A state forest service flies camera drones to look for storm damage and bark beetle. Its workshops build and repair the aircraft themselves, with their own motors, propellers, speed controllers, flight controller and battery packs. It needs the bare frame of a six-rotor drone, bought by tender, with every spare interchangeable from one delivery to the next.

Mechanics work with hexagon keys at a bench. They must be able to change one damaged arm while the others stay clamped, and to connect a computer to the flight controller without opening the frame. The aircraft flies in dry weather, from dusty tracks and grass. Bare, it must stand on a bench by itself; a payload hung below brings its own landing legs.

The frame also distributes battery power to the six speed controllers. Three six-cell packs in parallel are held by 25 mm straps. Each motor has three 16 AWG leads, which must run protected from propellers and branches.

The maker is a small drone manufacturer with machining, sheet working, 3D printing and assembly, and with outside suppliers of mouldings, castings, composites, circuit boards, coatings and standard parts.

| Item | Target or limit |
|---|---|
| Frames a year | 100 |
| Opposite motor axes | 650 mm apart |
| Propellers | 10 inch |
| Thrust | 45 N a motor |
| Take-off mass | 8 kg, with 3 kg of packs and 2.5 kg of payload under the hub |
| Bare frame mass | 1,750 g at most |
| Bare frame size, for the transport case | 800 x 700 x 60 mm at most |
| Supply | 22.2 V; 240 A lasting, 450 A for 10 s |
| Motor tilt about its arm | 1 degree at most |
| Motor | 39 mm across, four M3 on a 19 mm circle |
| Flight controller | M3 on a 30.5 mm square |
| Nose camera | 19 mm wide |

# The design

**What the frame has to carry**

Six motors on a 650 mm circle stand 325 mm apart, so 254 mm propellers leave 71 mm between their tips. Full thrust is 6 x 45 = 270 N. On 8 kg that is 3.4 g, so 3 kg of packs press with 100 N and 2.5 kg of payload pulls with about 85 N.

The transport case takes 800 x 700 mm, and the motor circle fits inside it with the arms out. I therefore leave out folding joints, which would add play and mass at the most heavily bent place.

**Arms**

One option is a flat arm cut from sheet. A 25 x 4 mm strip has a second moment of area of 133 mm4. A tube 25 mm outside and 22 mm inside has 7,676 mm4 for nearly the same cross-section, and it hides the motor leads. I take the tube, in roll-wrapped carbon, bought ground and cut to 217.5 mm.

The weakest section is at the root, where a locating slot cuts both walls. The moment there is 45 N x 204.5 mm = 9.2 N m; on about 510 mm3 of section modulus that gives 18 MPa, which is low for carbon tube, even if five times as high at the slot's edge: woven carbon in epoxy bears about 500 MPa.

**Holding an arm and letting it go**

Clamps in two halves, closed by the deck screws, would let go of all six arms when a deck came off. I use one aluminium block for each arm instead, slit on one side. It stays screwed to the top deck, and its own M3 pinch screw grips the tube. A 2.5 mm key reaches that screw through a 5 mm hole in the top deck, outside the battery plate. The hole is smaller than the screw's head, so the screw cannot be lost.

The bore is 25.05 mm for a tube of 24.95 to 25 mm. At 1.2 N m the screw pulls about 1.2 / (0.2 x 0.003) = 2,000 N. Nylon would creep under that standing load, so the clamps are 6061-T6, milled and anodised. They weigh about 80 g each, about 30% of the frame.

A second screw enters from below through a well in the lower deck. Its tip stands in the tube's slot, so the arm cannot pull out or turn far.

At its outer face the clamp sees 45 N x 195 mm = 8.8 N m. Over the 32 mm between the decks this becomes 274 N in each deck, or 69 N at each of four screws. A deck screw at 0.7 N m clamps with about 1,170 N and holds 175 N by friction at a coefficient of 0.15.

**Two decks, and 450 A**

A wiring harness for six controllers would fill the hub with joints. I make the top deck a 2 mm circuit board with four layers of 3 oz copper, plus inside and ground on both faces. Three inlets behind the battery plate each take a pair of 8 AWG leads with a 150 A plug, 450 A together. There is no main fuse, because a blown one would drop the aircraft. Copper on the underside keeps 2 mm away from the aluminium clamps.

The lower deck carries no wiring, so it comes off alone. Carbon sheet would be stiffer and lighter, but we don't cut it in our shop. Plain glass-epoxy 2 mm thick is enough: a strip only 60 mm wide, spanning the 162 mm between opposite clamps, would see 85 x 162 / 4 / 40 = 86 MPa under the payload, and FR4 bears at least 345 MPa in bending.

Strap slots in the top deck would cut its copper planes. The packs therefore sit on a separate glass-epoxy plate, 204 x 122 x 2 mm, on 4 mm spacers that let the straps pass beneath. Its screws run into nuts pressed into the deck from below, so that pull seats them. The screw heads stand 1.65 mm proud, and the packs need a non-slip pad at least 2 mm thick round them.

At the nose, a notch 22 mm wide in the lower deck makes room for the camera. Two turned aluminium posts beside it hold the decks apart, with 24 mm between them. Four printed nylon blocks close the sides between the arms; one has a port for leads. They stop 0.4 mm short of each deck, so that the decks seat on the clamps.

**Motor mounts that are also feet**

The mount must hold the motor, grip the tube, lead three wires inside and stand on the ground. Its closed, hollow belly suits powder-bed printing in PA12. The same shape in aluminium would add about 6 x 55 = 330 g and break the mass limit. At 600 a year a mould is a fair rival. It would need slides, a bored seat and a belly cored from outside, and I haven't costed it.

The sleeve holds 47.5 mm of tube. Thrust presses on it with at most 0.27 MPa, from 45 N acting 48.75 mm from the middle of that length. A pinch screw closes the sleeve. Because nylon relaxes, a cross screw in a 5 mm aluminium sleeve also pins mount and tube together. That sleeve takes the screw's pull off the tube and keeps its thread from the motor leads, which have 8.5 mm on either side.

Three fits of nominally 0.05 mm a side, at about 12.5 mm radius, allow 0.012 rad of roll, or 0.7 degrees.

**Reaching the flight controller**

It hangs under the top deck on four M3 screws at 30.5 mm. A bought USB-C panel socket in the deck, under a tethered rubber cap, brings its port outside; a short lead runs from the socket to a header on the board. The speed controllers are fixed under the same deck.

**Assembly and service**

The top deck comes first, with its pressed nuts, socket and controller posts. Clamps and nose posts are screwed under it. Each arm is built on the bench, pushed home and located from below. Then the six flat bellies are held down on a surface plate, and the mounts and root clamps are tightened while the clamps' lower jaws are still free. Side blocks, lower deck and battery plate follow.

To change an arm with its motor, the mechanic takes off the lower deck, reaches the leads, slackens any side block beside the slit, backs off the pinch and locating screws and draws the arm out. The other arms stay clamped. The new arm is levelled on a flat surface in the same way.

**Check against the brief**

- Motor axes 650 mm apart, 10 inch propellers: met, 71 mm between tips.
- Thrust 45 N: to be tested. Tube, deck screws and mount sleeve hold by the sums above. I haven't worked out the mount's neck between tube and cup, so a pull test decides.
- Packs and payload: to be tested at 100 N and 85 N.
- Mass: not shown yet. It is 1,545 g with the top deck reckoned as plain laminate; its copper adds up to 150 g, which makes 1,695 g of the 1,750 g allowed. The laminates' thickness tolerance can use up most of the rest, so the boards have to be weighed before release, and the root clamps lightened if need be.
- Size: met, 695 x 609 x 50 mm of 800 x 700 x 60 mm.
- Supply: to be tested. I estimate 30 to 35 W lost in the copper planes at 450 A, and so 9 to 10 W at the lasting 240 A, without solder joints and leads.
- Motor tilt: 0.7 degrees from nominal play. The locating screw's thread tolerance brings that to 0.98 of the 1 degree allowed, and drilling errors add to it. Levelling takes the play out only while the clamps grip, so it is to be measured after loading, and the locating screw needs a plain, closer-fitting tip if an arm slips.
- Motor, flight controller and camera: met. The cup is 40.8 mm inside for a 39 mm motor, the notch 22 mm wide for a 19 mm camera, and both hole patterns are as given.
- Motor leads and straps: met. The leads go from the cup straight into the tube, and 25 mm straps pass slots 30 mm long.
- Interchangeable spares: to be tested with gauges on the first deliveries. A new arm has to be levelled in any case.
- Arm change with hand keys: met, but slow, as the lower deck has 26 screws and the payload comes off with it.
- USB without opening the frame: met.
- Standing on a bench: met. Only 4.3 mm remains under the hub's screw heads, so anything hung there does need its own legs.
- 100 a year: met with printing, machining and routed sheet; none of the pieces we make needs a mould.
- Dry weather and dust: the cap protects the socket only. Nose, tail and motor cups are open, so grass and dust get in and the frame must be cleaned. This stays open: it needs covers at nose and tail, or lacquer over the deck's soldered joints, and neither is in the model.

design.py (build123d, millimetres) builds the pieces and their assembly, and ends with product, the parts list, where each made piece names the folder of its shop programs. Its other words: bodies: what moves as one, the first standing still; joins: how the copies of a body hold; joints: a tree, each at 0 in the pose drawn; holds_by: the pair that keeps a setting, or hand, or load; stops: copies that meet at the end of a range; cables: drawn only; order: each copy with the way it comes from, and how far; show: about six seconds of the product at work; flexes: a piece that bends as the hinge; part_of: the larger machine; carries: the load of its use; yearly: how many are made in a year; spec: the ratings, loads, sizes and flows of such a product.

FILE: design.py
"""Six-arm multirotor airframe, 650 mm, as it is sold: without motors, propellers or flight electronics."""
import math

from build123d import *


# Layout. The nose points to -y. Arms are listed by their numbers, 1 to 6.
MOTOR_R = 325
ARM_ANGLES = (120, 240, 60, 300, 180, 0)
SIDE_ANGLES = (30, 210, 330, 150)  # the last side has the port
FACE_R = 130  # outer faces of the root clamps
DECK_T = 2
DECK_GAP = 32
PLATE_T = 2
SPACER_D, SPACER_H = 6, 4

# M3 fasteners
M3, M3_PITCH, M3_CLEAR, M3_CORE = 3, 0.5, 3.2, 2.5
TAP_ROOM = 0.8  # core hole under a blind thread
BUTTON_D, BUTTON_H, BUTTON_KEY = 5.7, 1.65, 2
CAP_HEAD_D, CAP_HEAD_H, CAP_HEAD_KEY = 5.5, 3, 2.5
NUT_AF, NUT_HEX_H, NUT_H = 5.5, 2.4, 4
WASHER_D, WASHER_T = 7, 0.5
DECK_SCREW_L, SIDE_SCREW_L, PLATE_SCREW_L, STACK_SCREW_L = 8, 10, 10, 20
ROOT_SCREW_L, SLEEVE_SCREW_L, CROSS_SCREW_L = 16, 18, 35
LOCATOR_L = 5  # from the clamp's underside to the tube's bore
BROACH_D, BROACH_T, BROACH_SHANK_L, BROACH_HOLE = 5.56, 1.5, 1.53, 4.25  # broaching nut KF2-M3 for circuit boards
BROACH_SHANK_D = 4.34  # its knurl, 4.68 across, cuts its way into the deck; it is drawn plain

# Heights. The frame stands on the bellies of its six motor cups.
AXIS_Z = 24
LOWER_Z = AXIS_Z - DECK_GAP / 2 - DECK_T
TOP_Z = LOWER_Z + DECK_T + DECK_GAP
DECK_FACE_Z = TOP_Z + DECK_T
PLATE_Z = DECK_FACE_Z + SPACER_H

# Outline of both decks
LOBE_W, LOBE_FILLET = 51, 4
WAIST_R, WAIST_L, WAIST_FILLET = 119.5, 67, 15
TIP_Y, TIP_W, TIP_ROOT_W, TIP_FILLET = 140, 53, 77, 4
TOP_NOTCH_MOUTH, TOP_NOTCH_W, TOP_NOTCH_DEPTH, NOTCH_FILLET = 26, 16, 5, 2
LOWER_NOTCH_W, LOWER_NOTCH_DEPTH, LOWER_NOTCH_FILLET = 22, 23, 5  # room for a 19 mm camera and its holder

# Holes of the decks
STACK_PITCH = 30.5  # standard flight controller pattern, M3
MINI_PITCH, MINI_HOLE = 20, 2.2  # standard 20 mm pattern, M2
TAIL_STACK_Y, NOSE_STACK_Y = 111, -121
TIP_HOLE_Y, POST_X, TIP_HOLE_X = 136, 15, 25
KEY_HOLE = 5  # passes the key of a root screw, but not its head
NOSE_HOLE_YS = (-105, -126)
NOSE_SLOT_X, NOSE_SLOT_Y, NOSE_SLOT_L, NOSE_SLOT_W = 3, -107.5, 14, 3.2
LOCATOR_WELL = 6.5  # passes the head of a locating screw through the lower deck
BATTERY_PAD_Y, BATTERY_PAD_PITCH, BATTERY_POLE_PITCH, BATTERY_HOLE = 89, 18.7, 7.2, 4.5  # the XT60 pattern; its holes take 8 AWG leads
CAMERA_PAD_AT, PAD_PITCH, PAD_HOLE = (8, -101.5), 2.54, 1
AUX_ANGLE = 210
AUX_PADS = ((106, 20.5), (106, 25.5), (116, 17.5), (116, 28.5))  # outward and along that side
SERVO_PAD_AT = (109.5, 9)
SOCKET_AT, SOCKET_TURN, SOCKET_HOLE = (86, -71), 60, 12.2
USB_HEADER_AT = (17, -34)  # under the top deck

# Battery plate
PLATE_L, PLATE_W, PLATE_FILLET = 204, 122, 6
STRAP_NOTCH_L, STRAP_NOTCH_DEPTH, STRAP_NOTCH_FILLET = 27, 2.5, 2
WINDOW_L, WINDOW_W, WINDOW_FILLET, WINDOW_PITCH, WINDOW_Y = 25, 29, 2.5, 68, 33.5
STRAP_SLOT_L, STRAP_SLOT_W, STRAP_Y = 30, 5, 31
PLATE_SCREW_X, PLATE_SCREW_Y = 97.5, 54
ACCESS_HOLE, SPARE_HOLE, SPARE_HOLE_X = 6, 4.2, 96

# Root clamp; its origin is on the tube's axis, in its outer face
CLAMP_L, CLAMP_W, CLAMP_BORE, CLAMP_LEAD = 49, 40, 25.05, 0.5
CLAMP_SLIT = 0.8
CLAMP_SCREW_X, CLAMP_SCREW_Y, CLAMP_THREAD = 4.5, 15.5, 6.8
CLAMP_LIP, CLAMP_LIP_BORE = 1.5, 22  # the tube stops on it; it is flush with the tube's bore and chamfered, for the motor leads
RELIEF_L, RELIEF_FILLET, RELIEF_FLANK_Y = 28, 6.5, 15  # lightening between the two end flanges
LUG_Y, LUG_H = 12, 17  # the lugs that the root screw draws together
ROOT_SCREW_Y = 16
LOCATOR_X = -9.5  # the tube's hole is sighted through the small hole of each lobe, and its locating screw goes in from below
SIDE_SCREW_X, SIDE_SCREW_Z, SIDE_THREAD = -6, 6, 5.5

# Side block
SIDE_WALL, INNER_RIB_W, NUT_RELIEF_D = 2.2, 4, 16.8
SIDE_PAD_L, SIDE_PAD_T, SIDE_HOLE, SIDE_COUNTERBORE = 11, 5.5, 3.4, 6.4
SIDE_PLAY = 0.4  # to each deck, so that the root clamps can shut
RIB_W, RIB_H, RIB_PITCH, RIB_L = 6, 2, 12, 78
PORT_Y, PORT_W, PORT_DEPTH, PORT_FILLET = 13, 15, 7, 1.5  # in the block between arms 1 and 5

# Arm tube
TUBE_D = 25  # ground, to 0.05 under
TUBE_WALL, TUBE_L, TUBE_END_PLAY = 1.5, 217.5, 0.5
TUBE_ROOT_R = FACE_R - CLAMP_L + CLAMP_LIP
LOCATOR_HOLE, CROSS_HOLE = 3.1, 5.1
LOCATOR_SLOT_L = 3.6  # the locating hole is drawn out along the tube, so that its screw enters with the tube home on the lip
CROSS_SLEEVE_D, CROSS_SLEEVE_L = 5, 30  # pins mount and tube, takes the cross screw's pull, and keeps its thread from the motor leads

# Motor mount; its origin is where the motor's axis meets the tube's
MOUTH_X, SLEEVE_END_X = -72.5, -12
SLEEVE_D, SLEEVE_LEAD = 29, 0.5
SLEEVE_BORE = 25  # reamed after printing; the play comes off the tube
SEAT_RUN_OUT, DRILL_ANGLE = 0.5, 118  # the seat is drilled deeper than it is reamed, and ends in the drill's point
SLEEVE_BACK_W, SLEEVE_BACK_Z, SLEEVE_BLEND, SLEEVE_FLUTE_ANGLES = 14.5, 15.2, 4, (17, 48)
SLEEVE_RIB_R, SLEEVE_RIB_ANGLE, SLEEVE_RIB_FILLET = 15.8, 33, 4
SLEEVE_SLIT, SLEEVE_SLIT_L = 2, 38  # drawn open, as printed; the pinch screw draws it to about 1.8
CUP_D, CUP_BORE, CUP_EDGE, CUP_FLOOR_FILLET = 44.4, 40.8, 0.8, 1.5
CUP_RIM_Z, CUP_FLOOR_Z, CUP_SKIRT_Z = 4.5, -4.5, -13.5
CUP_TIP_X, CUP_TIP_W, CUP_TIP_BEVEL, CUP_TIP_FILLET = 22.5, 14, 3, 4
COLLAR = ((20.6, 15.2), (22, 7), (30, 1.5))  # radius and height
RAMP_X, RAMP_ANGLE, RAMP_BLEND = -6, 29, 20
KEEL_X, KEEL_W = -52, 8
BELLY_SIZE, BELLY_X, BELLY_FILLET = 0.6, -16, 3  # the flat underside that the aircraft lands on, and where its keel ends
BELLY_WALL, HOLLOW_SIZES, HOLLOW_X = 2.5, (0.54, 0.88), (-15, -26)  # the belly's hollow, at its floor and at the skirt
ESCAPE_D, ESCAPE_XS = 4, (0, -15.5)  # powder leaves the hollow by these holes
MOTOR_PCD, MOTOR_RECESS_D, MOTOR_RECESS_DEPTH, MOTOR_RECESS_EDGE = 19, 10, 5, 0.5  # M3 on a 19 mm circle, for a 3214 outrunner
MOTOR_SEAT_T, MOTOR_COUNTERBORE, MOTOR_BOSS_D = 4.5, 6.2, 10.2
LEAD_WAY_D = TUBE_D - 2 * TUBE_WALL
TUBE_STOP_X = TUBE_ROOT_R + TUBE_L + TUBE_END_PLAY - MOTOR_R
CROSS_X, BOSS_D, BOSS_FOOT_D, BOSS_H, BOSS_Z = -62.5, 9.5, 13, 2.5, 15.6
EAR_X, EAR_Y, EAR_OUT, EAR_Z, EAR_EDGE_Z = -65, 15.5, 19.8, 8, 7.5
EAR_L, EAR_RUN_OUT, EAR_ROOT_Y, EAR_CREST_Z, EAR_FILLET = 10.5, 15, 6, 13.5, 6
SPOT_FACE_D = 7.6
NUT_POCKET_AF, EAR_NUT_Z, CROSS_NUT_Z = 5.7, -5, BOSS_Z - CROSS_SLEEVE_L  # both nuts lie in pockets underneath, the cross nut's in a boss

# Nose post
POST_D, POST_WAIST, POST_END_L, POST_TAPER, POST_EDGE, POST_THREAD = 6, 4.5, 5, 0.75, 0.3, 6.8

STACK_POST_AF, STACK_POST_H = 5.5, 6  # a hexagon standoff on each screw of the flight controller

# USB-C socket for the flight controller, and its dust cap; the origin is on the deck's face
FLANGE_D, FLANGE_T, FLANGE_EDGE = 14, 1.2, 0.4
BARREL_D, BARREL_PITCH, BARREL_L = 12, 0.75, 12
NOSE_D, NOSE_H, NECK_D, NECK_H, BEAD_SQUEEZE = 11.2, 1.8, 10.4, 0.6, 0.05  # the cap's bead snaps over the nose into its neck
USB_W, USB_H, USB_DEPTH, TONGUE_W, TONGUE_H = 8.34, 2.56, 6.2, 6.7, 0.7  # USB Type-C receptacle, its mouth flush with the nose
PANEL_NUT_AF, PANEL_NUT_T = 14, 2
RING_T, LID_D, LID_T, TAB_W, TAB_REACH, TAB_BLEND = 1, 13, 1.2, 6, 12, 4
STRAP_W, STRAP_T, STRAP_REACH, STRAP_TOP, STRAP_BEND = 3, 0.8, 10, 7.5, 1.1

MIN_Z = (Align.CENTER, Align.CENTER, Align.MIN)
MAX_Z = (Align.CENTER, Align.CENTER, Align.MAX)
FLIP = Rot(180, 0, 0)


def turned(x, y, angle):
    """The point x, y, turned about the hub's centre."""
    c, s = math.cos(math.radians(angle)), math.sin(math.radians(angle))
    return x * c - y * s, x * s + y * c


def square(pitch, y=0):
    return [(i * pitch / 2, y + j * pitch / 2) for i in (-1, 1) for j in (-1, 1)]


def at_arms(points):
    """Points of one root clamp, at all six arms."""
    return [turned(FACE_R + x, y, angle) for angle in ARM_ANGLES for x, y in points]


CLAMP_SCREWS = [(x, y) for x in (-CLAMP_SCREW_X, CLAMP_SCREW_X - CLAMP_L) for y in (-CLAMP_SCREW_Y, CLAMP_SCREW_Y)]
ROOT_SCREW = (-CLAMP_L / 2, ROOT_SCREW_Y)
POSTS = [(-POST_X, -TIP_HOLE_Y), (POST_X, -TIP_HOLE_Y)]
DECK_SCREWS = at_arms(CLAMP_SCREWS) + POSTS
TIP_HOLES = [(i * x, y) for i in (-1, 1) for x, y in ((TIP_HOLE_X, -TIP_HOLE_Y), (TIP_HOLE_X, TIP_HOLE_Y), (POST_X, TIP_HOLE_Y))]
PLATE_SCREWS = [(i * WINDOW_PITCH / 2, j * PLATE_SCREW_Y) for i in (-1, 1) for j in (-1, 0, 1)]
PLATE_SCREWS += [(i * PLATE_SCREW_X, j * PLATE_SCREW_Y) for i in (-1, 1) for j in (-1, 1)]
BATTERY_PADS = [[(k * BATTERY_PAD_PITCH + i * BATTERY_POLE_PITCH / 2, BATTERY_PAD_Y) for i in (-1, 1)] for k in (-1, 0, 1)]
CAMERA_PADS = [(CAMERA_PAD_AT[0] + k * PAD_PITCH, CAMERA_PAD_AT[1]) for k in (-1, 0, 1)]
SIDE_PADS = [turned(r, t, AUX_ANGLE) for r, t in AUX_PADS]
SERVO_PADS = [turned(SERVO_PAD_AT[0], SERVO_PAD_AT[1] + k * PAD_PITCH, AUX_ANGLE) for k in (-1, 0, 1)]
LOCATORS = at_arms([(LOCATOR_X, 0)])

# Holes by diameter
TOP_HOLES = {
    M3_CLEAR: DECK_SCREWS + TIP_HOLES + LOCATORS + square(STACK_PITCH) + square(STACK_PITCH, TAIL_STACK_Y),
    MINI_HOLE: square(MINI_PITCH, TAIL_STACK_Y) + square(MINI_PITCH, NOSE_STACK_Y),
    BROACH_HOLE: PLATE_SCREWS,
    KEY_HOLE: at_arms([ROOT_SCREW]),
    SOCKET_HOLE: [SOCKET_AT],
}
PLATE_HOLES = {
    M3_CLEAR: PLATE_SCREWS,
    SPARE_HOLE: [(-SPARE_HOLE_X, 0), (SPARE_HOLE_X, 0)],
    ACCESS_HOLE: square(STACK_PITCH) + [(i * (FACE_R + x), y) for i in (-1, 1) for x, y in CLAMP_SCREWS[2:]],
}
LOWER_HOLES = {
    M3_CLEAR: DECK_SCREWS + TIP_HOLES + square(STACK_PITCH) + [(i * STACK_PITCH / 2, y) for i in (-1, 1) for y in NOSE_HOLE_YS],
    LOCATOR_WELL: LOCATORS,
}


def rounded_polygon(corners):
    """A face through corners (x, y, radius)."""
    with BuildSketch() as face:
        with BuildLine():
            Polyline([corner[:2] for corner in corners], close=True)
        make_face()
        for x, y, radius in corners:
            if radius:
                fillet(face.vertices().sort_by_distance((x, y, 0))[0], radius)
    return face.sketch


def waist_corners():
    """The edge between two arms, for a side that faces +x."""
    x, y = turned(FACE_R, -LOBE_W / 2, 30)
    return [(x, -y, LOBE_FILLET), (WAIST_R, -WAIST_L / 2, WAIST_FILLET), (WAIST_R, WAIST_L / 2, WAIST_FILLET), (x, y, LOBE_FILLET)]


def deck_outline(notch):
    """notch: the corners of the nose notch's right half, from the middle outward."""
    root_y = (FACE_R - TIP_ROOT_W / 2 * math.cos(math.radians(60))) / math.sin(math.radians(60))
    tip = [(TIP_ROOT_W / 2, root_y, WAIST_FILLET), (TIP_W / 2, TIP_Y, TIP_FILLET)]
    sides = [(*turned(x, y, angle), r) for angle in (-30, 30) for x, y, r in waist_corners()]
    right = notch + [(x, -y, r) for x, y, r in reversed(tip)] + sides + tip
    return rounded_polygon(right + [(-x, y, r) for x, y, r in reversed(right)])


def top_outline():
    return deck_outline([(TOP_NOTCH_W / 2, TOP_NOTCH_DEPTH - TIP_Y, NOTCH_FILLET), (TOP_NOTCH_MOUTH / 2, -TIP_Y, NOTCH_FILLET)])


def make_top_deck():
    """The circuit board that spreads the battery's current."""
    pad_holes = [(BATTERY_HOLE, sum(BATTERY_PADS, [])), (PAD_HOLE, CAMERA_PADS + SIDE_PADS + SERVO_PADS)]
    with BuildPart() as deck:
        with BuildSketch():
            add(top_outline())
            for d, places in [*TOP_HOLES.items(), *pad_holes]:
                with Locations(places):
                    Circle(d / 2, mode=Mode.SUBTRACT)
        extrude(amount=DECK_T)
    return deck.part


def make_lower_deck():
    """It goes on after the side blocks and carries no wiring, so it comes off alone when the hub is opened."""
    notch = [(LOWER_NOTCH_W / 2, LOWER_NOTCH_DEPTH - TIP_Y, LOWER_NOTCH_FILLET), (LOWER_NOTCH_W / 2, -TIP_Y, NOTCH_FILLET)]
    with BuildPart() as deck:
        with BuildSketch():
            add(deck_outline(notch))
            for d, places in LOWER_HOLES.items():
                with Locations(places):
                    Circle(d / 2, mode=Mode.SUBTRACT)
            with Locations((-NOSE_SLOT_X, NOSE_SLOT_Y), (NOSE_SLOT_X, NOSE_SLOT_Y)):
                SlotOverall(NOSE_SLOT_L, NOSE_SLOT_W, rotation=90, mode=Mode.SUBTRACT)
        extrude(amount=DECK_T)
    return deck.part


def make_battery_plate():
    x, y, deep, r = PLATE_L / 2, STRAP_NOTCH_L / 2, STRAP_NOTCH_DEPTH, STRAP_NOTCH_FILLET
    notch = [(x, STRAP_Y - y - deep, r), (x - deep, STRAP_Y - y, r), (x - deep, STRAP_Y + y - deep, r), (x, STRAP_Y + y, r)]
    quarter = notch + [(x, PLATE_W / 2, PLATE_FILLET)]
    right = [(u, -v, r) for u, v, r in reversed(quarter)] + quarter
    with BuildPart() as plate:
        with BuildSketch():
            add(rounded_polygon(right + [(-u, v, r) for u, v, r in reversed(right)]))
            with GridLocations(WINDOW_PITCH, 2 * WINDOW_Y, 3, 2):
                RectangleRounded(WINDOW_L, WINDOW_W, WINDOW_FILLET, mode=Mode.SUBTRACT)
            with GridLocations(WINDOW_PITCH, 2 * STRAP_Y, 2, 2):
                SlotOverall(STRAP_SLOT_L, STRAP_SLOT_W, rotation=90, mode=Mode.SUBTRACT)
        extrude(amount=PLATE_T)
        for d, places in PLATE_HOLES.items():
            with Locations(places):
                Hole(d / 2)
    return plate.part


def make_root_clamp():
    """One block, slit on its +y side. The root screw draws the two lugs together."""
    half_h, half_w, middle = DECK_GAP / 2, CLAMP_W / 2, -CLAMP_L / 2
    with BuildPart() as clamp:
        Box(CLAMP_L, CLAMP_W, DECK_GAP, align=(Align.MAX, Align.CENTER, Align.CENTER))
        with BuildSketch():
            with Locations((middle, -RELIEF_FLANK_Y)):
                RectangleRounded(RELIEF_L, half_w, RELIEF_FILLET, align=(Align.CENTER, Align.MAX))
        extrude(amount=half_h, both=True, mode=Mode.SUBTRACT)
        with BuildSketch(Plane.XY.offset(LUG_H / 2), Plane.XY.offset(-half_h)):
            with Locations((middle, LUG_Y)):
                RectangleRounded(RELIEF_L, half_w, RELIEF_FILLET, align=(Align.CENTER, Align.MIN))
        extrude(amount=half_h - LUG_H / 2, mode=Mode.SUBTRACT)
        with BuildSketch():
            r, lip, stop = CLAMP_BORE / 2, CLAMP_LIP_BORE / 2, CLAMP_LIP - CLAMP_L
            Polygon((0, 0), (0, r + CLAMP_LEAD), (-CLAMP_LEAD, r), (stop, r), (stop, lip),
                    (CLAMP_LEAD - CLAMP_L, lip), (-CLAMP_L, lip + CLAMP_LEAD), (-CLAMP_L, 0), align=None)
        revolve(axis=Axis.X, mode=Mode.SUBTRACT)
        Box(CLAMP_L, half_w, CLAMP_SLIT, align=(Align.MAX, Align.MIN, Align.CENTER), mode=Mode.SUBTRACT)
        with Locations(Pos(0, 0, half_h), Pos(0, 0, -half_h) * FLIP), Locations(CLAMP_SCREWS):
            CounterBoreHole(M3_CORE / 2, M3 / 2, CLAMP_THREAD, CLAMP_THREAD + TAP_ROOM)
        with Locations([Pos(SIDE_SCREW_X, i * half_w, j * SIDE_SCREW_Z) * Rot(-90 * i, 0, 0) for i in (-1, 1) for j in (-1, 1)]):
            CounterBoreHole(M3_CORE / 2, M3 / 2, SIDE_THREAD, SIDE_THREAD + TAP_ROOM)
        with Locations(ROOT_SCREW, (LOCATOR_X, 0)):
            Cylinder(M3_CLEAR / 2, half_h, align=MIN_Z, mode=Mode.SUBTRACT)
            Cylinder(M3 / 2, half_h, align=MAX_Z, mode=Mode.SUBTRACT)
    return clamp.part


def side_screw_places():
    """Where the four screw heads bear in a side block that faces +x; each screw runs square into a clamp's flank."""
    return [Pos(-WAIST_R, 0, 0) * Rot(0, 0, 30 * i) * Pos(FACE_R + SIDE_SCREW_X, -i * (CLAMP_W / 2 + SIDE_PAD_T), z) * Rot(90 * i, 0, 0)
            for i in (-1, 1) for z in (-SIDE_SCREW_Z, SIDE_SCREW_Z)]


def make_side_block():
    """Its origin is the middle of its outer wall, at the tubes' height."""
    inner, pad = WAIST_R - SIDE_WALL, FACE_R - SIDE_PAD_L
    pad_y = (inner - pad * math.cos(math.radians(30))) / math.sin(math.radians(30))
    end = [(*turned(FACE_R, -CLAMP_W / 2, 30), 0), (*turned(pad, -CLAMP_W / 2, 30), 0), (*turned(pad, -pad_y, 30), SIDE_WALL)]
    corners = waist_corners() + end + [(x, -y, r) for x, y, r in reversed(end)]
    (rib_x, rib_y), (socket_x, socket_y) = end[1][:2], turned(*SOCKET_AT, 30)
    with BuildPart() as block:
        with BuildSketch():
            add(rounded_polygon([(x - WAIST_R, y, r) for x, y, r in corners]))
        extrude(amount=DECK_GAP / 2 - SIDE_PLAY, both=True)
        with BuildSketch(Plane.XZ):
            with GridLocations(0, RIB_PITCH, 1, 3):
                add(rounded_polygon([(0, -RIB_W / 2, 0), (RIB_H, 0, SIDE_WALL), (0, RIB_W / 2, 0)]))
        extrude(amount=RIB_L / 2, both=True)
        # Two ribs inside, from pad to pad, and room for the socket's nut at any turn
        with Locations([(rib_x - WAIST_R, 0, z) for z in (0, -RIB_PITCH)]):
            Box(inner - rib_x, 2 * rib_y, INNER_RIB_W, align=(Align.MIN, Align.CENTER, Align.CENTER))
        with Locations((socket_x - WAIST_R, socket_y, DECK_GAP / 2)):
            Cylinder(NUT_RELIEF_D / 2, PANEL_NUT_T + SIDE_PLAY, align=MAX_Z, mode=Mode.SUBTRACT)
        with Locations(side_screw_places()):
            Cylinder(SIDE_COUNTERBORE / 2, SIDE_PAD_L, align=MIN_Z, mode=Mode.SUBTRACT)
            Cylinder(SIDE_HOLE / 2, SIDE_PAD_T, align=MAX_Z, mode=Mode.SUBTRACT)
    return block.part


def make_port_block():
    """A side block with a notch under the top deck, for the builder's leads."""
    with BuildPart() as block:
        add(make_side_block())
        with BuildSketch(Plane.YZ):
            with Locations((PORT_Y, DECK_GAP / 2)):
                RectangleRounded(PORT_W, 2 * PORT_DEPTH, PORT_FILLET)
        extrude(amount=SIDE_WALL + RIB_H, both=True, mode=Mode.SUBTRACT)
    return block.part


def tangent_point(x, y, radius, side):
    """Where a line from x, y touches the circle about the origin."""
    return turned(radius, 0, math.degrees(math.atan2(y, x) + side * math.acos(radius / math.hypot(x, y))))


def cup_outline(size, keel_x):
    """The cup with its flat tip, and the keel that runs back under the sleeve; size 1 is the skirt."""
    r, tip, keel = size * CUP_D / 2, (size * CUP_TIP_X, size * CUP_TIP_W / 2), (keel_x, size * KEEL_W / 2)
    front, back = tangent_point(*tip, r, 1), tangent_point(*keel, r, -1)
    with BuildSketch() as outline:
        with BuildLine():
            Polyline(tip, front)
            RadiusArc(front, back, -r)
            Polyline(back, keel)
            mirror(about=Plane.XZ)
            for x, y in (tip, keel):
                Line((x, y), (x, -y))
        make_face()
        corners = outline.vertices().group_by(Axis.X)
        fillet(corners[0] + corners[-1], size * CUP_TIP_FILLET)
    return outline.sketch


def cup_body():
    """Its walls rise to the sleeve's back; the rim is cut from them afterwards."""
    r, skirt, belly = CUP_D / 2, Pos(0, 0, CUP_SKIRT_Z) * cup_outline(1, KEEL_X), Pos(0, 0, -AXIS_Z) * cup_outline(BELLY_SIZE, BELLY_X)
    with BuildPart() as cup:
        loft([belly, skirt], ruled=True)
        fillet(cup.edges().group_by(Axis.Z)[0], BELLY_FILLET)
        extrude(skirt, amount=SLEEVE_BACK_Z - CUP_SKIRT_Z, dir=(0, 0, 1))
        # A bevel round the tip, which fades out at the sides
        with BuildSketch(Plane.YZ.offset(-CUP_EDGE)):
            Polygon((-r, CUP_RIM_Z), (-r - CUP_TIP_BEVEL, CUP_RIM_Z - CUP_TIP_BEVEL), (-r - CUP_TIP_BEVEL, CUP_RIM_Z), align=None)
        revolve(axis=Axis((-CUP_EDGE, 0, 0), (0, 0, 1)), revolution_arc=180, mode=Mode.SUBTRACT)
        # The collar that slopes from the rim into the sleeve's flanks
        with BuildSketch(Plane.XZ):
            Polygon(*COLLAR, (-MOUTH_X, COLLAR[-1][1]), (-MOUTH_X, SLEEVE_BACK_Z), align=None)
        revolve(axis=Axis.Z, mode=Mode.SUBTRACT)
    return cup.part


def tube_way():
    """The tube's seat, and beyond its end a round way for the motor's leads."""
    bore, end = SLEEVE_BORE / 2, TUBE_STOP_X + SEAT_RUN_OUT
    with BuildPart() as solid:
        with BuildSketch():
            with Locations((TUBE_STOP_X, 0)):
                Circle(LEAD_WAY_D / 2)
            split(bisect_by=Plane.ZX)
            Polygon((MOUTH_X, 0), (end + bore / math.tan(math.radians(DRILL_ANGLE / 2)), 0), (end, bore),
                    (MOUTH_X + SLEEVE_LEAD, bore), (MOUTH_X, bore + SLEEVE_LEAD), align=None)
        revolve(axis=Axis.X)
    return solid.part


def motor_room():
    """The cup's inside, and the recess for the motor's shaft end."""
    r, recess = CUP_BORE / 2, MOTOR_RECESS_D / 2
    with BuildPart() as room:
        with BuildSketch(Plane.XZ), Locations((0, CUP_FLOOR_Z)):
            add(rounded_polygon([(0, -MOTOR_RECESS_DEPTH, 0), (recess, -MOTOR_RECESS_DEPTH, 0), (recess, 0, MOTOR_RECESS_EDGE),
                                 (r, 0, CUP_FLOOR_FILLET), (r, CUP_D, 0), (0, CUP_D, 0)]))
        revolve(axis=Axis.Z)
    return room.part


def belly_hollow():
    """The room inside the closed belly; the bosses of the motor's screws stand in it as pillars."""
    top = CUP_FLOOR_Z - BELLY_WALL
    floor, skirt = (Pos(0, 0, z) * cup_outline(size, x) for z, size, x in zip((BELLY_WALL - AXIS_Z, CUP_SKIRT_Z), HOLLOW_SIZES, HOLLOW_X))
    with BuildPart() as hollow:
        loft([floor, skirt], ruled=True)
        extrude(skirt, amount=top - CUP_SKIRT_Z, dir=(0, 0, 1))
        with PolarLocations(MOTOR_PCD / 2, 4, start_angle=45):
            Cylinder(MOTOR_BOSS_D / 2, AXIS_Z, align=MAX_Z, mode=Mode.SUBTRACT)
        with Locations((0, 0, top)):
            Cylinder(MOTOR_RECESS_D / 2 + BELLY_WALL, MOTOR_RECESS_DEPTH, align=MAX_Z, mode=Mode.SUBTRACT)
        with Locations((TUBE_STOP_X, 0)):
            Sphere(SLEEVE_BORE / 2 + BELLY_WALL, mode=Mode.SUBTRACT)
        with Locations([(x, 0, CUP_SKIRT_Z - BELLY_WALL) for x in ESCAPE_XS]):
            Cylinder(ESCAPE_D / 2, AXIS_Z, align=MAX_Z)
    return hollow.part


def sleeve_section():
    """A flat back and underside, and three ribs with shallow flutes along each flank."""
    flutes = [(*turned(SLEEVE_D / 2, 0, angle), SLEEVE_BLEND) for angle in SLEEVE_FLUTE_ANGLES]
    rib = (*turned(SLEEVE_RIB_R, 0, SLEEVE_RIB_ANGLE), SLEEVE_RIB_FILLET)
    quarter = [flutes[0], rib, flutes[1], (SLEEVE_BACK_W / 2, SLEEVE_BACK_Z, SLEEVE_BLEND)]
    half = [(SLEEVE_RIB_R, 0, SLEEVE_RIB_FILLET)] + quarter + [(-x, y, r) for x, y, r in reversed(quarter)]
    return rounded_polygon(half + [(-x, -y, r) for x, y, r in half])


def ear_body():
    """The ear of the pinch screw, which slopes out of the sleeve's back."""
    with BuildPart() as ear:
        with BuildSketch(Plane.YZ.offset(MOUTH_X)):
            Polygon((EAR_ROOT_Y, -EAR_CREST_Z), (EAR_OUT, -EAR_EDGE_Z), (EAR_OUT, EAR_EDGE_Z), (EAR_ROOT_Y, EAR_CREST_Z), align=None)
        extrude(amount=EAR_L + EAR_RUN_OUT)
        with BuildSketch():
            add(rounded_polygon([(MOUTH_X - EAR_L, 0, 0), (MOUTH_X + EAR_L + EAR_RUN_OUT, 0, 0), (MOUTH_X + EAR_L + EAR_RUN_OUT, EAR_ROOT_Y, 0),
                                 (MOUTH_X + EAR_L, EAR_OUT, EAR_FILLET), (MOUTH_X - EAR_L, EAR_OUT, 0)]))
        extrude(amount=EAR_CREST_Z, both=True, mode=Mode.INTERSECT)
    return ear.part


def make_motor_mount():
    ramp_top = (RAMP_X - CUP_D * math.cos(math.radians(RAMP_ANGLE)), CUP_RIM_Z + CUP_D * math.sin(math.radians(RAMP_ANGLE)))
    with BuildPart() as mount:
        add(cup_body())
        with BuildSketch(Plane.YZ.offset(MOUTH_X)):
            add(sleeve_section())
        extrude(amount=SLEEVE_END_X - MOUTH_X)
        add(ear_body())
        with Locations(Pos(CROSS_X, 0, BOSS_Z), Pos(CROSS_X, 0, CROSS_NUT_Z - NUT_HEX_H) * FLIP):
            Cone(BOSS_FOOT_D / 2, BOSS_D / 2, BOSS_H, align=MAX_Z)
        # The rim falls from the sleeve's back toward the tip
        with BuildSketch(Plane.XZ):
            add(rounded_polygon([(CUP_D, CUP_RIM_Z, 0), (CUP_D, ramp_top[1], 0), (*ramp_top, 0), (RAMP_X, CUP_RIM_Z, RAMP_BLEND)]))
        extrude(amount=CUP_D, both=True, mode=Mode.SUBTRACT)
        # Motor seat
        add(motor_room(), mode=Mode.SUBTRACT)
        add(belly_hollow(), mode=Mode.SUBTRACT)
        with Locations(Pos(0, 0, -AXIS_Z) * FLIP), PolarLocations(MOTOR_PCD / 2, 4, start_angle=45):
            CounterBoreHole(M3_CLEAR / 2, MOTOR_COUNTERBORE / 2, AXIS_Z + CUP_FLOOR_Z - MOTOR_SEAT_T, AXIS_Z)
        # Tube seat, the way for the motor's leads, and the slit
        add(tube_way(), mode=Mode.SUBTRACT)
        with Locations((MOUTH_X, 0)):
            Box(SLEEVE_SLIT_L, EAR_OUT, SLEEVE_SLIT, align=(Align.MIN, Align.MIN, Align.CENTER), mode=Mode.SUBTRACT)
        # Screw holes, washer seat and nut pockets
        for place, d in (((CROSS_X, 0), CROSS_HOLE), ((EAR_X, EAR_Y), M3_CLEAR)):
            with Locations(place):
                Hole(d / 2)
        with Locations((EAR_X, EAR_Y, EAR_Z)):
            Cylinder(SPOT_FACE_D / 2, EAR_Z, align=MIN_Z, mode=Mode.SUBTRACT)
        with BuildSketch(Plane.XY.shift_origin((CROSS_X, 0, 0)).offset(CROSS_NUT_Z), Plane.XY.shift_origin((EAR_X, EAR_Y, 0)).offset(EAR_NUT_Z)):
            RegularPolygon(NUT_POCKET_AF / 2, 6, major_radius=False)
        extrude(amount=-EAR_Z, mode=Mode.SUBTRACT)
    return mount.part


def post_profile():
    """Radius and height, from the foot to the top."""
    r, waist = POST_D / 2, POST_WAIST / 2
    foot = [(r - POST_EDGE, 0), (r, POST_EDGE), (r, POST_END_L), (waist, POST_END_L + POST_TAPER)]
    return foot + [(x, DECK_GAP - z) for x, z in reversed(foot)]


def make_nose_post():
    with BuildPart() as post:
        with BuildSketch(Plane.XZ):
            Polygon((0, 0), *post_profile(), (0, DECK_GAP), align=None)
        revolve(axis=Axis.Z)
        with Locations(FLIP, Pos(0, 0, DECK_GAP)):
            CounterBoreHole(M3_CORE / 2, M3 / 2, POST_THREAD, POST_THREAD + TAP_ROOM)
    return post.part


# Bought parts


def make_arm_tube():
    """Along +x from its root; it fits either way up."""
    with BuildPart() as tube:
        with BuildSketch(Plane.YZ):
            Circle(TUBE_D / 2)
            Circle(TUBE_D / 2 - TUBE_WALL, mode=Mode.SUBTRACT)
        extrude(amount=TUBE_L)
        with Locations((MOTOR_R + CROSS_X - TUBE_ROOT_R, 0)):
            Hole(CROSS_HOLE / 2)
        with BuildSketch(), Locations((FACE_R + LOCATOR_X - TUBE_ROOT_R, 0)):
            SlotOverall(LOCATOR_SLOT_L, LOCATOR_HOLE)
        extrude(amount=TUBE_D, both=True, mode=Mode.SUBTRACT)
    return tube.part


def make_button_screw(length):
    """ISO 7380."""
    r, tip, rim = M3 / 2, 0.35, 0.25
    with BuildPart() as screw:
        with BuildSketch(Plane.XZ):
            with BuildLine():
                Polyline((r, BUTTON_H), (0, BUTTON_H), (0, -length), (r - tip, -length), (r, tip - length), (r, 0), (BUTTON_D / 2, 0), (BUTTON_D / 2, rim))
                RadiusArc((BUTTON_D / 2, rim), (r, BUTTON_H), -M3)
            make_face()
        revolve(axis=Axis.Z)
        with BuildSketch(Plane.XY.offset(BUTTON_H)):
            RegularPolygon(BUTTON_KEY / 2, 6, major_radius=False)
        extrude(amount=-0.55 * BUTTON_KEY, mode=Mode.SUBTRACT)
    return screw.part


def make_cap_screw(length):
    """ISO 4762."""
    with BuildPart() as screw:
        Cylinder(CAP_HEAD_D / 2, CAP_HEAD_H, align=MIN_Z)
        Cylinder(M3 / 2, length, align=MAX_Z)
        rims = screw.edges().filter_by(GeomType.CIRCLE).sort_by(Axis.Z)
        chamfer([rims[0], rims[-1]], 0.3)
        with BuildSketch(Plane.XY.offset(CAP_HEAD_H)):
            RegularPolygon(CAP_HEAD_KEY / 2, 6, major_radius=False)
        extrude(amount=-0.55 * CAP_HEAD_H, mode=Mode.SUBTRACT)
    return screw.part


def make_lock_nut():
    """ISO 10511."""
    with BuildPart() as nut:
        with BuildSketch():
            RegularPolygon(NUT_AF / 2, 6, major_radius=False)
        extrude(amount=NUT_HEX_H)
        Cylinder(0.47 * NUT_AF, NUT_H, align=MIN_Z)
        fillet(nut.edges().sort_by(Axis.Z)[-1], 0.5)
        Hole(M3 / 2)
    return nut.part


def make_broaching_nut():
    """It hangs from z = 0, the deck's underside."""
    with BuildPart() as nut:
        Cylinder(BROACH_D / 2, BROACH_T, align=MAX_Z)
        Cylinder(BROACH_SHANK_D / 2, BROACH_SHANK_L, align=MIN_Z)
        Hole(M3 / 2)
    return nut.part


def make_ring(outside, height):
    """A washer, or a plain spacer or sleeve for M3."""
    with BuildPart() as ring:
        Cylinder(outside / 2, height, align=MIN_Z)
        Hole(M3_CLEAR / 2)
    return ring.part


def make_stack_post():
    """A hexagon standoff that is tapped right through."""
    with BuildPart() as post:
        Cylinder(0.59 * STACK_POST_AF, STACK_POST_H, align=MIN_Z)
        chamfer(post.edges().filter_by(GeomType.CIRCLE), 0.08 * STACK_POST_AF)
        with BuildSketch():
            RegularPolygon(STACK_POST_AF / 2, 6, major_radius=False, rotation=30)
        extrude(amount=STACK_POST_H, mode=Mode.INTERSECT)
        Hole(M3 / 2)
    return post.part


def make_socket_nut():
    with BuildPart() as nut:
        with BuildSketch():
            RegularPolygon(PANEL_NUT_AF / 2, 6, major_radius=False)
        extrude(amount=PANEL_NUT_T)
        Hole(BARREL_D / 2)
    return nut.part


LID_Z = RING_T + FLANGE_T
NOSE_Z = LID_Z + NOSE_H
CAP_HINGE = (LID_D / 2 + STRAP_T / 2, 0, NOSE_Z + LID_T)


def neck_profile(squeeze=0):
    """Radius and height, from the flange up the neck and over its 45 degree shoulder."""
    neck, nose = NECK_D / 2 - squeeze, NOSE_D / 2
    return [(neck, LID_Z), (neck, LID_Z + NECK_H), (nose, LID_Z + NECK_H + nose - NECK_D / 2)]


def make_usb_socket():
    barrel, flange, nose = BARREL_D / 2, FLANGE_D / 2, NOSE_D / 2
    with BuildPart() as socket:
        with BuildSketch(Plane.XZ):
            Polygon((0, RING_T - BARREL_L), (barrel, RING_T - BARREL_L), (barrel, RING_T), (flange, RING_T), (flange, LID_Z - FLANGE_EDGE),
                    (flange - FLANGE_EDGE, LID_Z), *neck_profile(), (nose, NOSE_Z - FLANGE_EDGE), (nose - FLANGE_EDGE, NOSE_Z), (0, NOSE_Z), align=None)
        revolve(axis=Axis.Z)
        with BuildSketch(Plane.XY.offset(NOSE_Z)):
            SlotOverall(USB_W, USB_H, rotation=90)  # across the cap's strap, so that a plug passes the open lid
            Rectangle(TONGUE_H, TONGUE_W, mode=Mode.SUBTRACT)
        extrude(amount=-USB_DEPTH, mode=Mode.SUBTRACT)
    return socket.part


def make_cap_strap():
    """The dust cap's ring, which lies under the socket's flange, and its strap, looped toward +x."""
    low = STRAP_T / 2
    with BuildPart() as strap:
        with BuildSketch(Plane.XZ):
            with BuildLine():
                FilletPolyline((LID_D / 2, low), (STRAP_REACH - low, low), (STRAP_REACH - low, STRAP_TOP), (CAP_HINGE[0], STRAP_TOP),
                               (CAP_HINGE[0], CAP_HINGE[2]), radius=STRAP_BEND)
                offset(amount=low)
            make_face()
        extrude(amount=STRAP_W / 2, both=True)
        Cylinder(FLANGE_D / 2, RING_T, align=MIN_Z)
        Hole(BARREL_D / 2)
    return strap.part


def make_cap_lid():
    """The dust cap's lid, with its beaded skirt and pull tab."""
    with BuildPart() as lid:
        with BuildSketch(Plane.XZ):
            Polygon((LID_D / 2, LID_Z), (LID_D / 2, NOSE_Z), (NOSE_D / 2, NOSE_Z), *reversed(neck_profile(BEAD_SQUEEZE)), align=None)
        revolve(axis=Axis.Z)
        with BuildSketch(Plane.XY.offset(NOSE_Z)) as top:
            Circle(LID_D / 2)
            with Locations((-TAB_REACH / 2, 0)):
                SlotOverall(TAB_REACH, TAB_W)
            fillet(top.vertices().sort_by_distance((-LID_D / 2, 0, 0))[:2], TAB_BLEND)
        extrude(amount=LID_T)
    return lid.part

ARMS = [Pos(0, 0, AXIS_Z) * Rot(0, 0, angle) for angle in ARM_ANGLES]
CLAMPS = [arm * Pos(FACE_R, 0, 0) for arm in ARMS]
MOUNTS = [arm * Pos(MOTOR_R, 0, 0) for arm in ARMS]
SIDES = [Pos(0, 0, AXIS_Z) * Rot(0, 0, angle) * Pos(WAIST_R, 0, 0) for angle in SIDE_ANGLES]
SOCKET = Pos(*SOCKET_AT, DECK_FACE_Z) * Rot(0, 0, SOCKET_TURN)

if __name__ == "__main__":
    clamp, side_block, tube, mount, post = make_root_clamp(), make_side_block(), make_arm_tube(), make_motor_mount(), make_nose_post()
    deck_screw, side_screw, plate_screw, stack_screw, sleeve_screw, cross_screw, locating_screw = (
        make_button_screw(length) for length in (DECK_SCREW_L, SIDE_SCREW_L, PLATE_SCREW_L, STACK_SCREW_L, SLEEVE_SCREW_L, CROSS_SCREW_L, LOCATOR_L))
    root_screw, nut, plate_nut, stack_post = make_cap_screw(ROOT_SCREW_L), make_lock_nut(), make_broaching_nut(), make_stack_post()
    washer, spacer, cross_sleeve = make_ring(WASHER_D, WASHER_T), make_ring(SPACER_D, SPACER_H), make_ring(CROSS_SLEEVE_D, CROSS_SLEEVE_L)
    assembly = Compound(children=[
        Pos(0, 0, LOWER_Z) * make_lower_deck(),  # Lower deck-1
        Pos(0, 0, TOP_Z) * make_top_deck(),  # Top deck-1
        Pos(0, 0, PLATE_Z) * make_battery_plate(),  # Battery plate-1
        *[place * clamp for place in CLAMPS],  # Root clamp
        *[place * side_block for place in SIDES[:-1]],  # Side block
        SIDES[-1] * make_port_block(),  # Port block-1
        *[Pos(x, y, LOWER_Z + DECK_T) * post for x, y in POSTS],  # Nose post
        *[arm * Pos(TUBE_ROOT_R, 0, 0) * tube for arm in ARMS],  # Arm tube
        *[place * mount for place in MOUNTS],  # Motor mount
        *[Pos(x, y, DECK_FACE_Z) * deck_screw for x, y in DECK_SCREWS],  # Deck screw
        *[Pos(x, y, LOWER_Z) * FLIP * deck_screw for x, y in DECK_SCREWS],  # Deck screw
        *[side * place * side_screw for side in SIDES for place in side_screw_places()],  # Side screw
        *[place * Pos(*ROOT_SCREW, LUG_H / 2) * root_screw for place in CLAMPS],  # Root screw
        *[place * Pos(LOCATOR_X, 0, -DECK_GAP / 2) * FLIP * locating_screw for place in CLAMPS],  # Locating screw
        *[Pos(x, y, DECK_FACE_Z) * spacer for x, y in PLATE_SCREWS],  # Plate spacer
        *[Pos(x, y, PLATE_Z + PLATE_T) * plate_screw for x, y in PLATE_SCREWS],  # Plate screw
        *[Pos(x, y, TOP_Z) * plate_nut for x, y in PLATE_SCREWS],  # Plate nut
        *[Pos(x, y, TOP_Z - STACK_POST_H) * stack_post for x, y in square(STACK_PITCH)],  # Stack post
        *[Pos(x, y, DECK_FACE_Z) * stack_screw for x, y in square(STACK_PITCH)],  # Stack screw
        *[Pos(x, y, TOP_Z - STACK_POST_H) * FLIP * nut for x, y in square(STACK_PITCH)],  # Stack nut
        *[place * Pos(CROSS_X, 0, BOSS_Z + WASHER_T) * cross_screw for place in MOUNTS],  # Cross screw
        *[place * Pos(CROSS_X, 0, BOSS_Z) * washer for place in MOUNTS],  # Cross washer
        *[place * Pos(CROSS_X, 0, CROSS_NUT_Z) * cross_sleeve for place in MOUNTS],  # Cross sleeve
        *[place * Pos(CROSS_X, 0, CROSS_NUT_Z) * FLIP * nut for place in MOUNTS],  # Cross nut
        *[place * Pos(EAR_X, EAR_Y, EAR_Z + WASHER_T) * sleeve_screw for place in MOUNTS],  # Sleeve screw
        *[place * Pos(EAR_X, EAR_Y, EAR_Z) * washer for place in MOUNTS],  # Sleeve washer
        *[place * Pos(EAR_X, EAR_Y, EAR_NUT_Z) * FLIP * nut for place in MOUNTS],  # Sleeve nut
        SOCKET * make_usb_socket(),  # USB socket-1
        SOCKET * make_cap_strap(),  # Cap strap-1
        SOCKET * make_cap_lid(),  # Cap lid-1
        Pos(*SOCKET_AT, TOP_Z - PANEL_NUT_T) * make_socket_nut(),  # Socket nut-1
    ])


def copies(name, count, first=1):
    return [f"{name}-{k}" for k in range(first, first + count)]


def way(x, y, angle):
    return [*turned(x, y, angle), 0]


def point(place, *xyz):
    return list((place * Pos(*xyz)).position)


def thread(start, end, male=False, d=M3, pitch=M3_PITCH):
    return {"male": male, "d": d, "pitch": pitch, "from": list(start), "to": list(end)}


def screw(standard, length):
    return {"bought": f"{standard} M3x{length}", "finish": "blackened steel"}


UP, DOWN = [0, 0, 1], [0, 0, -1]
NUMBERED = list(enumerate(zip(ARM_ANGLES, CLAMPS), 1))
SIDE_BLOCKS = copies("Side block", len(SIDES) - 1) + ["Port block-1"]
ARM_PIECES = ("Arm tube", "Motor mount", "Cross sleeve", "Cross screw", "Cross washer", "Cross nut", "Sleeve screw", "Sleeve washer", "Sleeve nut")
TURN = 360 / M3_PITCH  # degrees for one millimetre of an M3 screw
ROOT_SCREW_RISE = DECK_GAP / 2 - LUG_H / 2 - CAP_HEAD_H  # until its head meets the top deck
ROOT_LOOSE, LOCATOR_CLEAR, CAP_OPEN = TURN, 2 * TURN, 135


def arm_joints(k, angle, clamp):
    """Nothing moves in flight. To change an arm, its root screw is backed off from above and its locating screw from below."""
    return [
        {"name": f"root screw {k}", "type": "screw", "on": "hub", "moves": f"root screw {k}", "at": point(clamp, *ROOT_SCREW, 0), "axis": UP,
         "pitch": M3_PITCH, "range": [0, ROOT_SCREW_RISE * TURN]},
        {"name": f"locating screw {k}", "type": "screw", "on": "hub", "moves": f"locating screw {k}", "at": point(clamp, LOCATOR_X, 0, 0), "axis": DOWN,
         "pitch": M3_PITCH, "range": [0, LOCATOR_L * TURN], "comes_out": True},
        {"name": f"arm {k}", "type": "slide", "on": "hub", "moves": f"arm {k}", "at": point(clamp, 0, 0, 0), "axis": way(1, 0, angle),
         "range": [0, CLAMP_L], "comes_out": True, "after": {f"root screw {k}": ROOT_LOOSE, f"locating screw {k}": LOCATOR_CLEAR},
         "holds_by": [f"Root clamp-{k}", f"Arm tube-{k}"]},
    ]


def clamp_steps(k):
    return [
        {"group": f"clamp {k}", "steps": [{"put": [f"Root clamp-{k}"]}, {"put": [f"Root screw-{k}"], "from": UP, "travel": 30}]},
        {"put": [f"@clamp {k}"], "from": DOWN, "travel": 20},
    ]


def arm_steps(k, angle):
    out = way(1, 0, angle)
    return [
        {"group": f"arm {k}", "steps": [
            {"put": [f"Arm tube-{k}"]},
            {"put": [f"Motor mount-{k}"], "from": out, "travel": 50},
            {"put": [f"Cross sleeve-{k}"], "from": UP, "travel": 35},
            {"put": [f"Cross nut-{k}", f"Sleeve nut-{k}"], "from": DOWN, "travel": 15},
            {"put": [f"Cross washer-{k}", f"Sleeve washer-{k}"], "from": UP, "travel": 10},
            {"put": [f"Cross screw-{k}", f"Sleeve screw-{k}"], "from": UP, "travel": 40}]},
        {"put": [f"@arm {k}"], "from": out, "travel": 55},
    ]


def side_steps(k, angle):
    return [
        {"put": [SIDE_BLOCKS[k - 1]], "from": way(1, 0, angle), "travel": 20},
        {"put": copies("Side screw", 2, 4 * k - 3), "from": way(0, 1, angle - 30), "travel": 25},
        {"put": copies("Side screw", 2, 4 * k - 1), "from": way(0, -1, angle + 30), "travel": 25},
    ]


def all_arms(joint, value):
    return {f"{joint} {k}": value for k, _ in NUMBERED}


LOCK_NUT = {"bought": "ISO10511 M3", "finish": "zinc steel"}
WASHER = {"bought": "ISO7089 M3", "finish": "stainless steel"}
USB_SOCKET = ("USB-C panel socket M12x0.75, 5 V 1 A, 5k1 from each CC pin to ground, with lead, 4-pin JST GH plug (1 VBUS, 2 D-, 3 D+, 4 GND) "
              "and tethered snap-on dust cap that opens at 3 to 5 N")
DUST_CAP = {"bought": USB_SOCKET, "material": "rubber", "finish": "black rubber"}

product = {
    "name": "Hexacopter frame, 650 mm",
    "yearly": 100,
    "part_of": "hexacopter",  # its builder adds motors, speed controllers, flight controller and packs, and solders their leads to the deck
    "pieces": {
        "Top deck": {"folder": "top_deck", "material": "FR4", "finish": "#1b1c1e plastic"},
        "Lower deck": {"folder": "lower_deck", "material": "FR4", "finish": "#1c1c1e plastic"},
        "Battery plate": {"folder": "battery_plate", "material": "FR4", "finish": "#18181c plastic"},
        "Root clamp": {"folder": "root_clamp", "material": "aluminium 6061-T6", "finish": "black anodised"},
        "Nose post": {"folder": "nose_post", "material": "aluminium 6061-T6", "finish": "black anodised"},
        "Motor mount": {"folder": "motor_mount", "material": "PA12", "finish": "#252528 plastic"},
        "Side block": {"folder": "side_block", "material": "PA12", "finish": "#252528 plastic"},
        "Port block": {"folder": "port_block", "material": "PA12", "finish": "#252528 plastic"},
        "Arm tube": {"bought": f"roll-wrapped 3K twill carbon tube {TUBE_D} x {LEAD_WAY_D:g}, ground, supplied {TUBE_L} long, cross-drilled and slotted",
                     "material": "carbon fibre", "finish": "#303032 plastic", "grams": 37},
        # These screws run in freely, with medium liquid threadlocker, so all of their torque clamps
        "Deck screw": screw("ISO7380", DECK_SCREW_L),  # 0.7 N m
        "Side screw": screw("ISO7380", SIDE_SCREW_L),  # 0.15 N m: 250 N, which is 15 MPa on the nylon
        "Root screw": screw("ISO4762", ROOT_SCREW_L),  # 1.2 N m
        "Plate screw": screw("ISO7380", PLATE_SCREW_L),  # 0.5 N m
        "Stack screw": screw("ISO7380", STACK_SCREW_L),  # 0.5 N m, into its post
        "Locating screw": screw("ISO7380", LOCATOR_L),  # 0.4 N m; its head seats on the clamp, and its tip stands free in the tube's slot
        # These run in lock nuts; the driver adds each torque to the running torque that it has measured
        "Cross screw": screw("ISO7380", CROSS_SCREW_L),  # 0.4 N m, on its sleeve
        "Sleeve screw": screw("ISO7380", SLEEVE_SCREW_L),  # 0.25 N m: 400 N
        "Cross sleeve": {"bought": "aluminium round spacer M3 x 30, plain, outside 5, anodised", "material": "aluminium", "finish": "black anodised", "grams": 0.94},
        "Cross washer": WASHER, "Sleeve washer": WASHER,
        "Cross nut": LOCK_NUT, "Sleeve nut": LOCK_NUT,
        "Stack nut": LOCK_NUT,  # the builder's flight controller, on its own silicone grommets, goes between these and the posts
        "Plate nut": {"bought": "broaching nut KF2-M3 for circuit boards, knurled shank", "material": "steel", "finish": "zinc steel", "grams": 0.3,
                      "threads": [thread((0, 0, -BROACH_T), (0, 0, BROACH_SHANK_L))]},
        "Plate spacer": {"bought": "aluminium round spacer M3 x 4, plain, outside 6, anodised", "material": "aluminium", "finish": "black anodised", "grams": 0.22},
        "Stack post": {"bought": "hexagon standoff M3 x 6, female-female, 5.5 across flats, brass", "material": "brass", "finish": "brass", "grams": 1.05,
                       "threads": [thread((0, 0, 0), (0, 0, STACK_POST_H))]},
        "USB socket": {"bought": USB_SOCKET, "material": "brass", "finish": "black paint", "grams": 8,
                       "threads": [thread((0, 0, RING_T), (0, 0, RING_T - BARREL_L), male=True, d=BARREL_D, pitch=BARREL_PITCH)]},
        "Socket nut": {"bought": "thin panel nut M12x0.75, hexagon 14, 2 thick, brass", "material": "brass", "finish": "nickel", "grams": 0.96,
                       "threads": [thread((0, 0, 0), (0, 0, PANEL_NUT_T), d=BARREL_D, pitch=BARREL_PITCH)]},
        "Cap strap": {**DUST_CAP, "grams": 0.15},
        "Cap lid": {**DUST_CAP, "grams": 0.35},
    },
    "bodies": {
        "hub": ["Lower deck-1"],
        "cap": ["Cap lid-1"],
        **{f"arm {k}": [f"{name}-{k}" for name in ARM_PIECES] for k, _ in NUMBERED},
        **{f"root screw {k}": [f"Root screw-{k}"] for k, _ in NUMBERED},
        **{f"locating screw {k}": [f"Locating screw-{k}"] for k, _ in NUMBERED},
    },
    # Sleeves and root clamps are drawn open, with the play that their screws take up
    "joins": [[f"Motor mount-{k}", f"Arm tube-{k}", "clamp"] for k, _ in NUMBERED] + [
        [nut, "Top deck-1", "press"] for nut in copies("Plate nut", len(PLATE_SCREWS))],
    # The six rotor axes stand upright in the cups; they come with the builder's motors, so the frame has no drives
    "joints": [joint for k, (angle, clamp) in NUMBERED for joint in arm_joints(k, angle, clamp)] + [
        {"name": "dust cap", "type": "hinge", "on": "hub", "moves": "cap", "at": point(SOCKET, *CAP_HINGE), "axis": way(0, 1, SOCKET_TURN),
         "range": [0, CAP_OPEN], "flexes": "Cap strap-1", "holds_by": ["Cap lid-1", "USB socket-1"]}],
    "stops": [stop for k, _ in NUMBERED for stop in (
        {"joint": f"arm {k}", "at": 0, "between": [f"Arm tube-{k}", f"Root clamp-{k}"]},
        {"joint": f"root screw {k}", "at": ROOT_SCREW_RISE * TURN, "between": [f"Root screw-{k}", "Top deck-1"]})],
    # Rails, all on the top deck; the builder's speed controllers and flight controller are fixed to its underside too:
    #   VBAT, 22.2 V from three six-cell packs, to six pairs of speed controller lands: 12 A each in hover, 40 A lasting, 75 A for 10 s.
    #     Each of the three inlets takes a pair of 8 AWG leads with a 150 A plug (AS150), which makes 450 A in all;
    #     XT60 plugs soldered straight in suit builds to 180 A only. It has no fuse, as a blown one would drop the aircraft
    #   VFC, VBAT behind a 1 A fuse, to the flight controller's header (JST GH, 1 A a contact) and to nothing else
    #   VCAM, VBAT behind a 1 A fuse of its own, to the camera pads
    #   VAUX, VBAT behind a 2 A fuse of its own, to the inner pair of side pads
    #   VSERVO, 5 V from the flight controller's servo rail, behind a 1 A fuse, to the servo pads
    #   VUSB, 5 V 0.5 A from a computer, through the panel socket and its lead, to the flight controller's header
    # The socket's lead ends in a latching JST GH plug, which is not drawn
    "cables": [{"d": 3, "finish": "black rubber", "through": [
        ["hub", [*SOCKET_AT, DECK_FACE_Z + RING_T - BARREL_L], DOWN],
        ["hub", [*turned(WAIST_R - 25, -8, -30), LOWER_Z + 12], way(-1, 0.3, -30)],
        ["hub", [*turned(WAIST_R - 65, 0, -35), LOWER_Z + 12], way(-1, 0, 0)],
        ["hub", [*USB_HEADER_AT, TOP_Z], UP]]}],
    "order": [
        {"put": ["Top deck-1"]},
        {"put": copies("Plate nut", len(PLATE_SCREWS)), "from": DOWN, "travel": 10},
        {"put": ["USB socket-1", "Cap strap-1", "Cap lid-1"], "from": UP, "travel": 25},
        {"put": ["Socket nut-1"], "from": DOWN, "travel": 15},
        {"put": copies("Stack screw", 4), "from": UP, "travel": 25},
        {"put": copies("Stack post", 4), "from": DOWN, "travel": 25},
        {"put": copies("Stack nut", 4), "from": DOWN, "travel": 20},  # against a key in the screw's head
        *[step for k, _ in NUMBERED for step in clamp_steps(k)],
        {"put": copies("Nose post", len(POSTS)), "from": DOWN, "travel": 20},
        {"put": copies("Deck screw", len(DECK_SCREWS)), "from": UP, "travel": 20},
        *[step for k, (angle, _) in NUMBERED for step in arm_steps(k, angle)],
        {"put": copies("Locating screw", len(CLAMPS)), "from": DOWN, "travel": 15},
        # The six flat bellies are now held down on a surface plate, which levels the motor seats, and the sleeve and root screws
        # are tightened while each clamp's lower jaw is still free
        *[step for k, angle in enumerate(SIDE_ANGLES, 1) for step in side_steps(k, angle)],
        {"put": ["Lower deck-1"], "from": DOWN, "travel": 20},
        {"put": copies("Deck screw", len(DECK_SCREWS), len(DECK_SCREWS) + 1), "from": DOWN, "travel": 15},
        {"put": copies("Plate spacer", len(PLATE_SCREWS)), "from": UP, "travel": 10},
        {"put": ["Battery plate-1"], "from": UP, "travel": 10},
        {"put": copies("Plate screw", len(PLATE_SCREWS)), "from": UP, "travel": 20},
    ],
    "show": [
        {"move": {**all_arms("root screw", ROOT_LOOSE), **all_arms("locating screw", LOCATOR_CLEAR)}, "seconds": 0.7},
        {"move": all_arms("arm", 45), "seconds": 1.6},
        {"move": all_arms("arm", 0), "seconds": 1.6},
        {"move": {**all_arms("root screw", 0), **all_arms("locating screw", 0)}, "seconds": 0.7},
        {"move": {"dust cap": CAP_OPEN}, "seconds": 0.7},
        {"move": {"dust cap": 0}, "seconds": 0.7},
    ],
    # The packs are strapped onto the builder's non-slip pad, 2 mm or more, which lies round the plate's screw heads
    "carries": [{"on": ["Battery plate-1"], "newtons": 100}, {"on": ["Lower deck-1"], "newtons": 85}],
    "spec": {
        "size": [696, 607, 50], "grams": 1545, "volts": 22.2,
        "mates": [["Motor mount-1", "PCD 19"], ["Top deck-1", "holes 30.5"]],
        "loads": [{"on": f"Motor mount-{k}", "newtons": 45, "way": UP, "at": point(place, 0, 0, CUP_FLOOR_Z)} for k, place in enumerate(MOUNTS, 1)],
    },
}
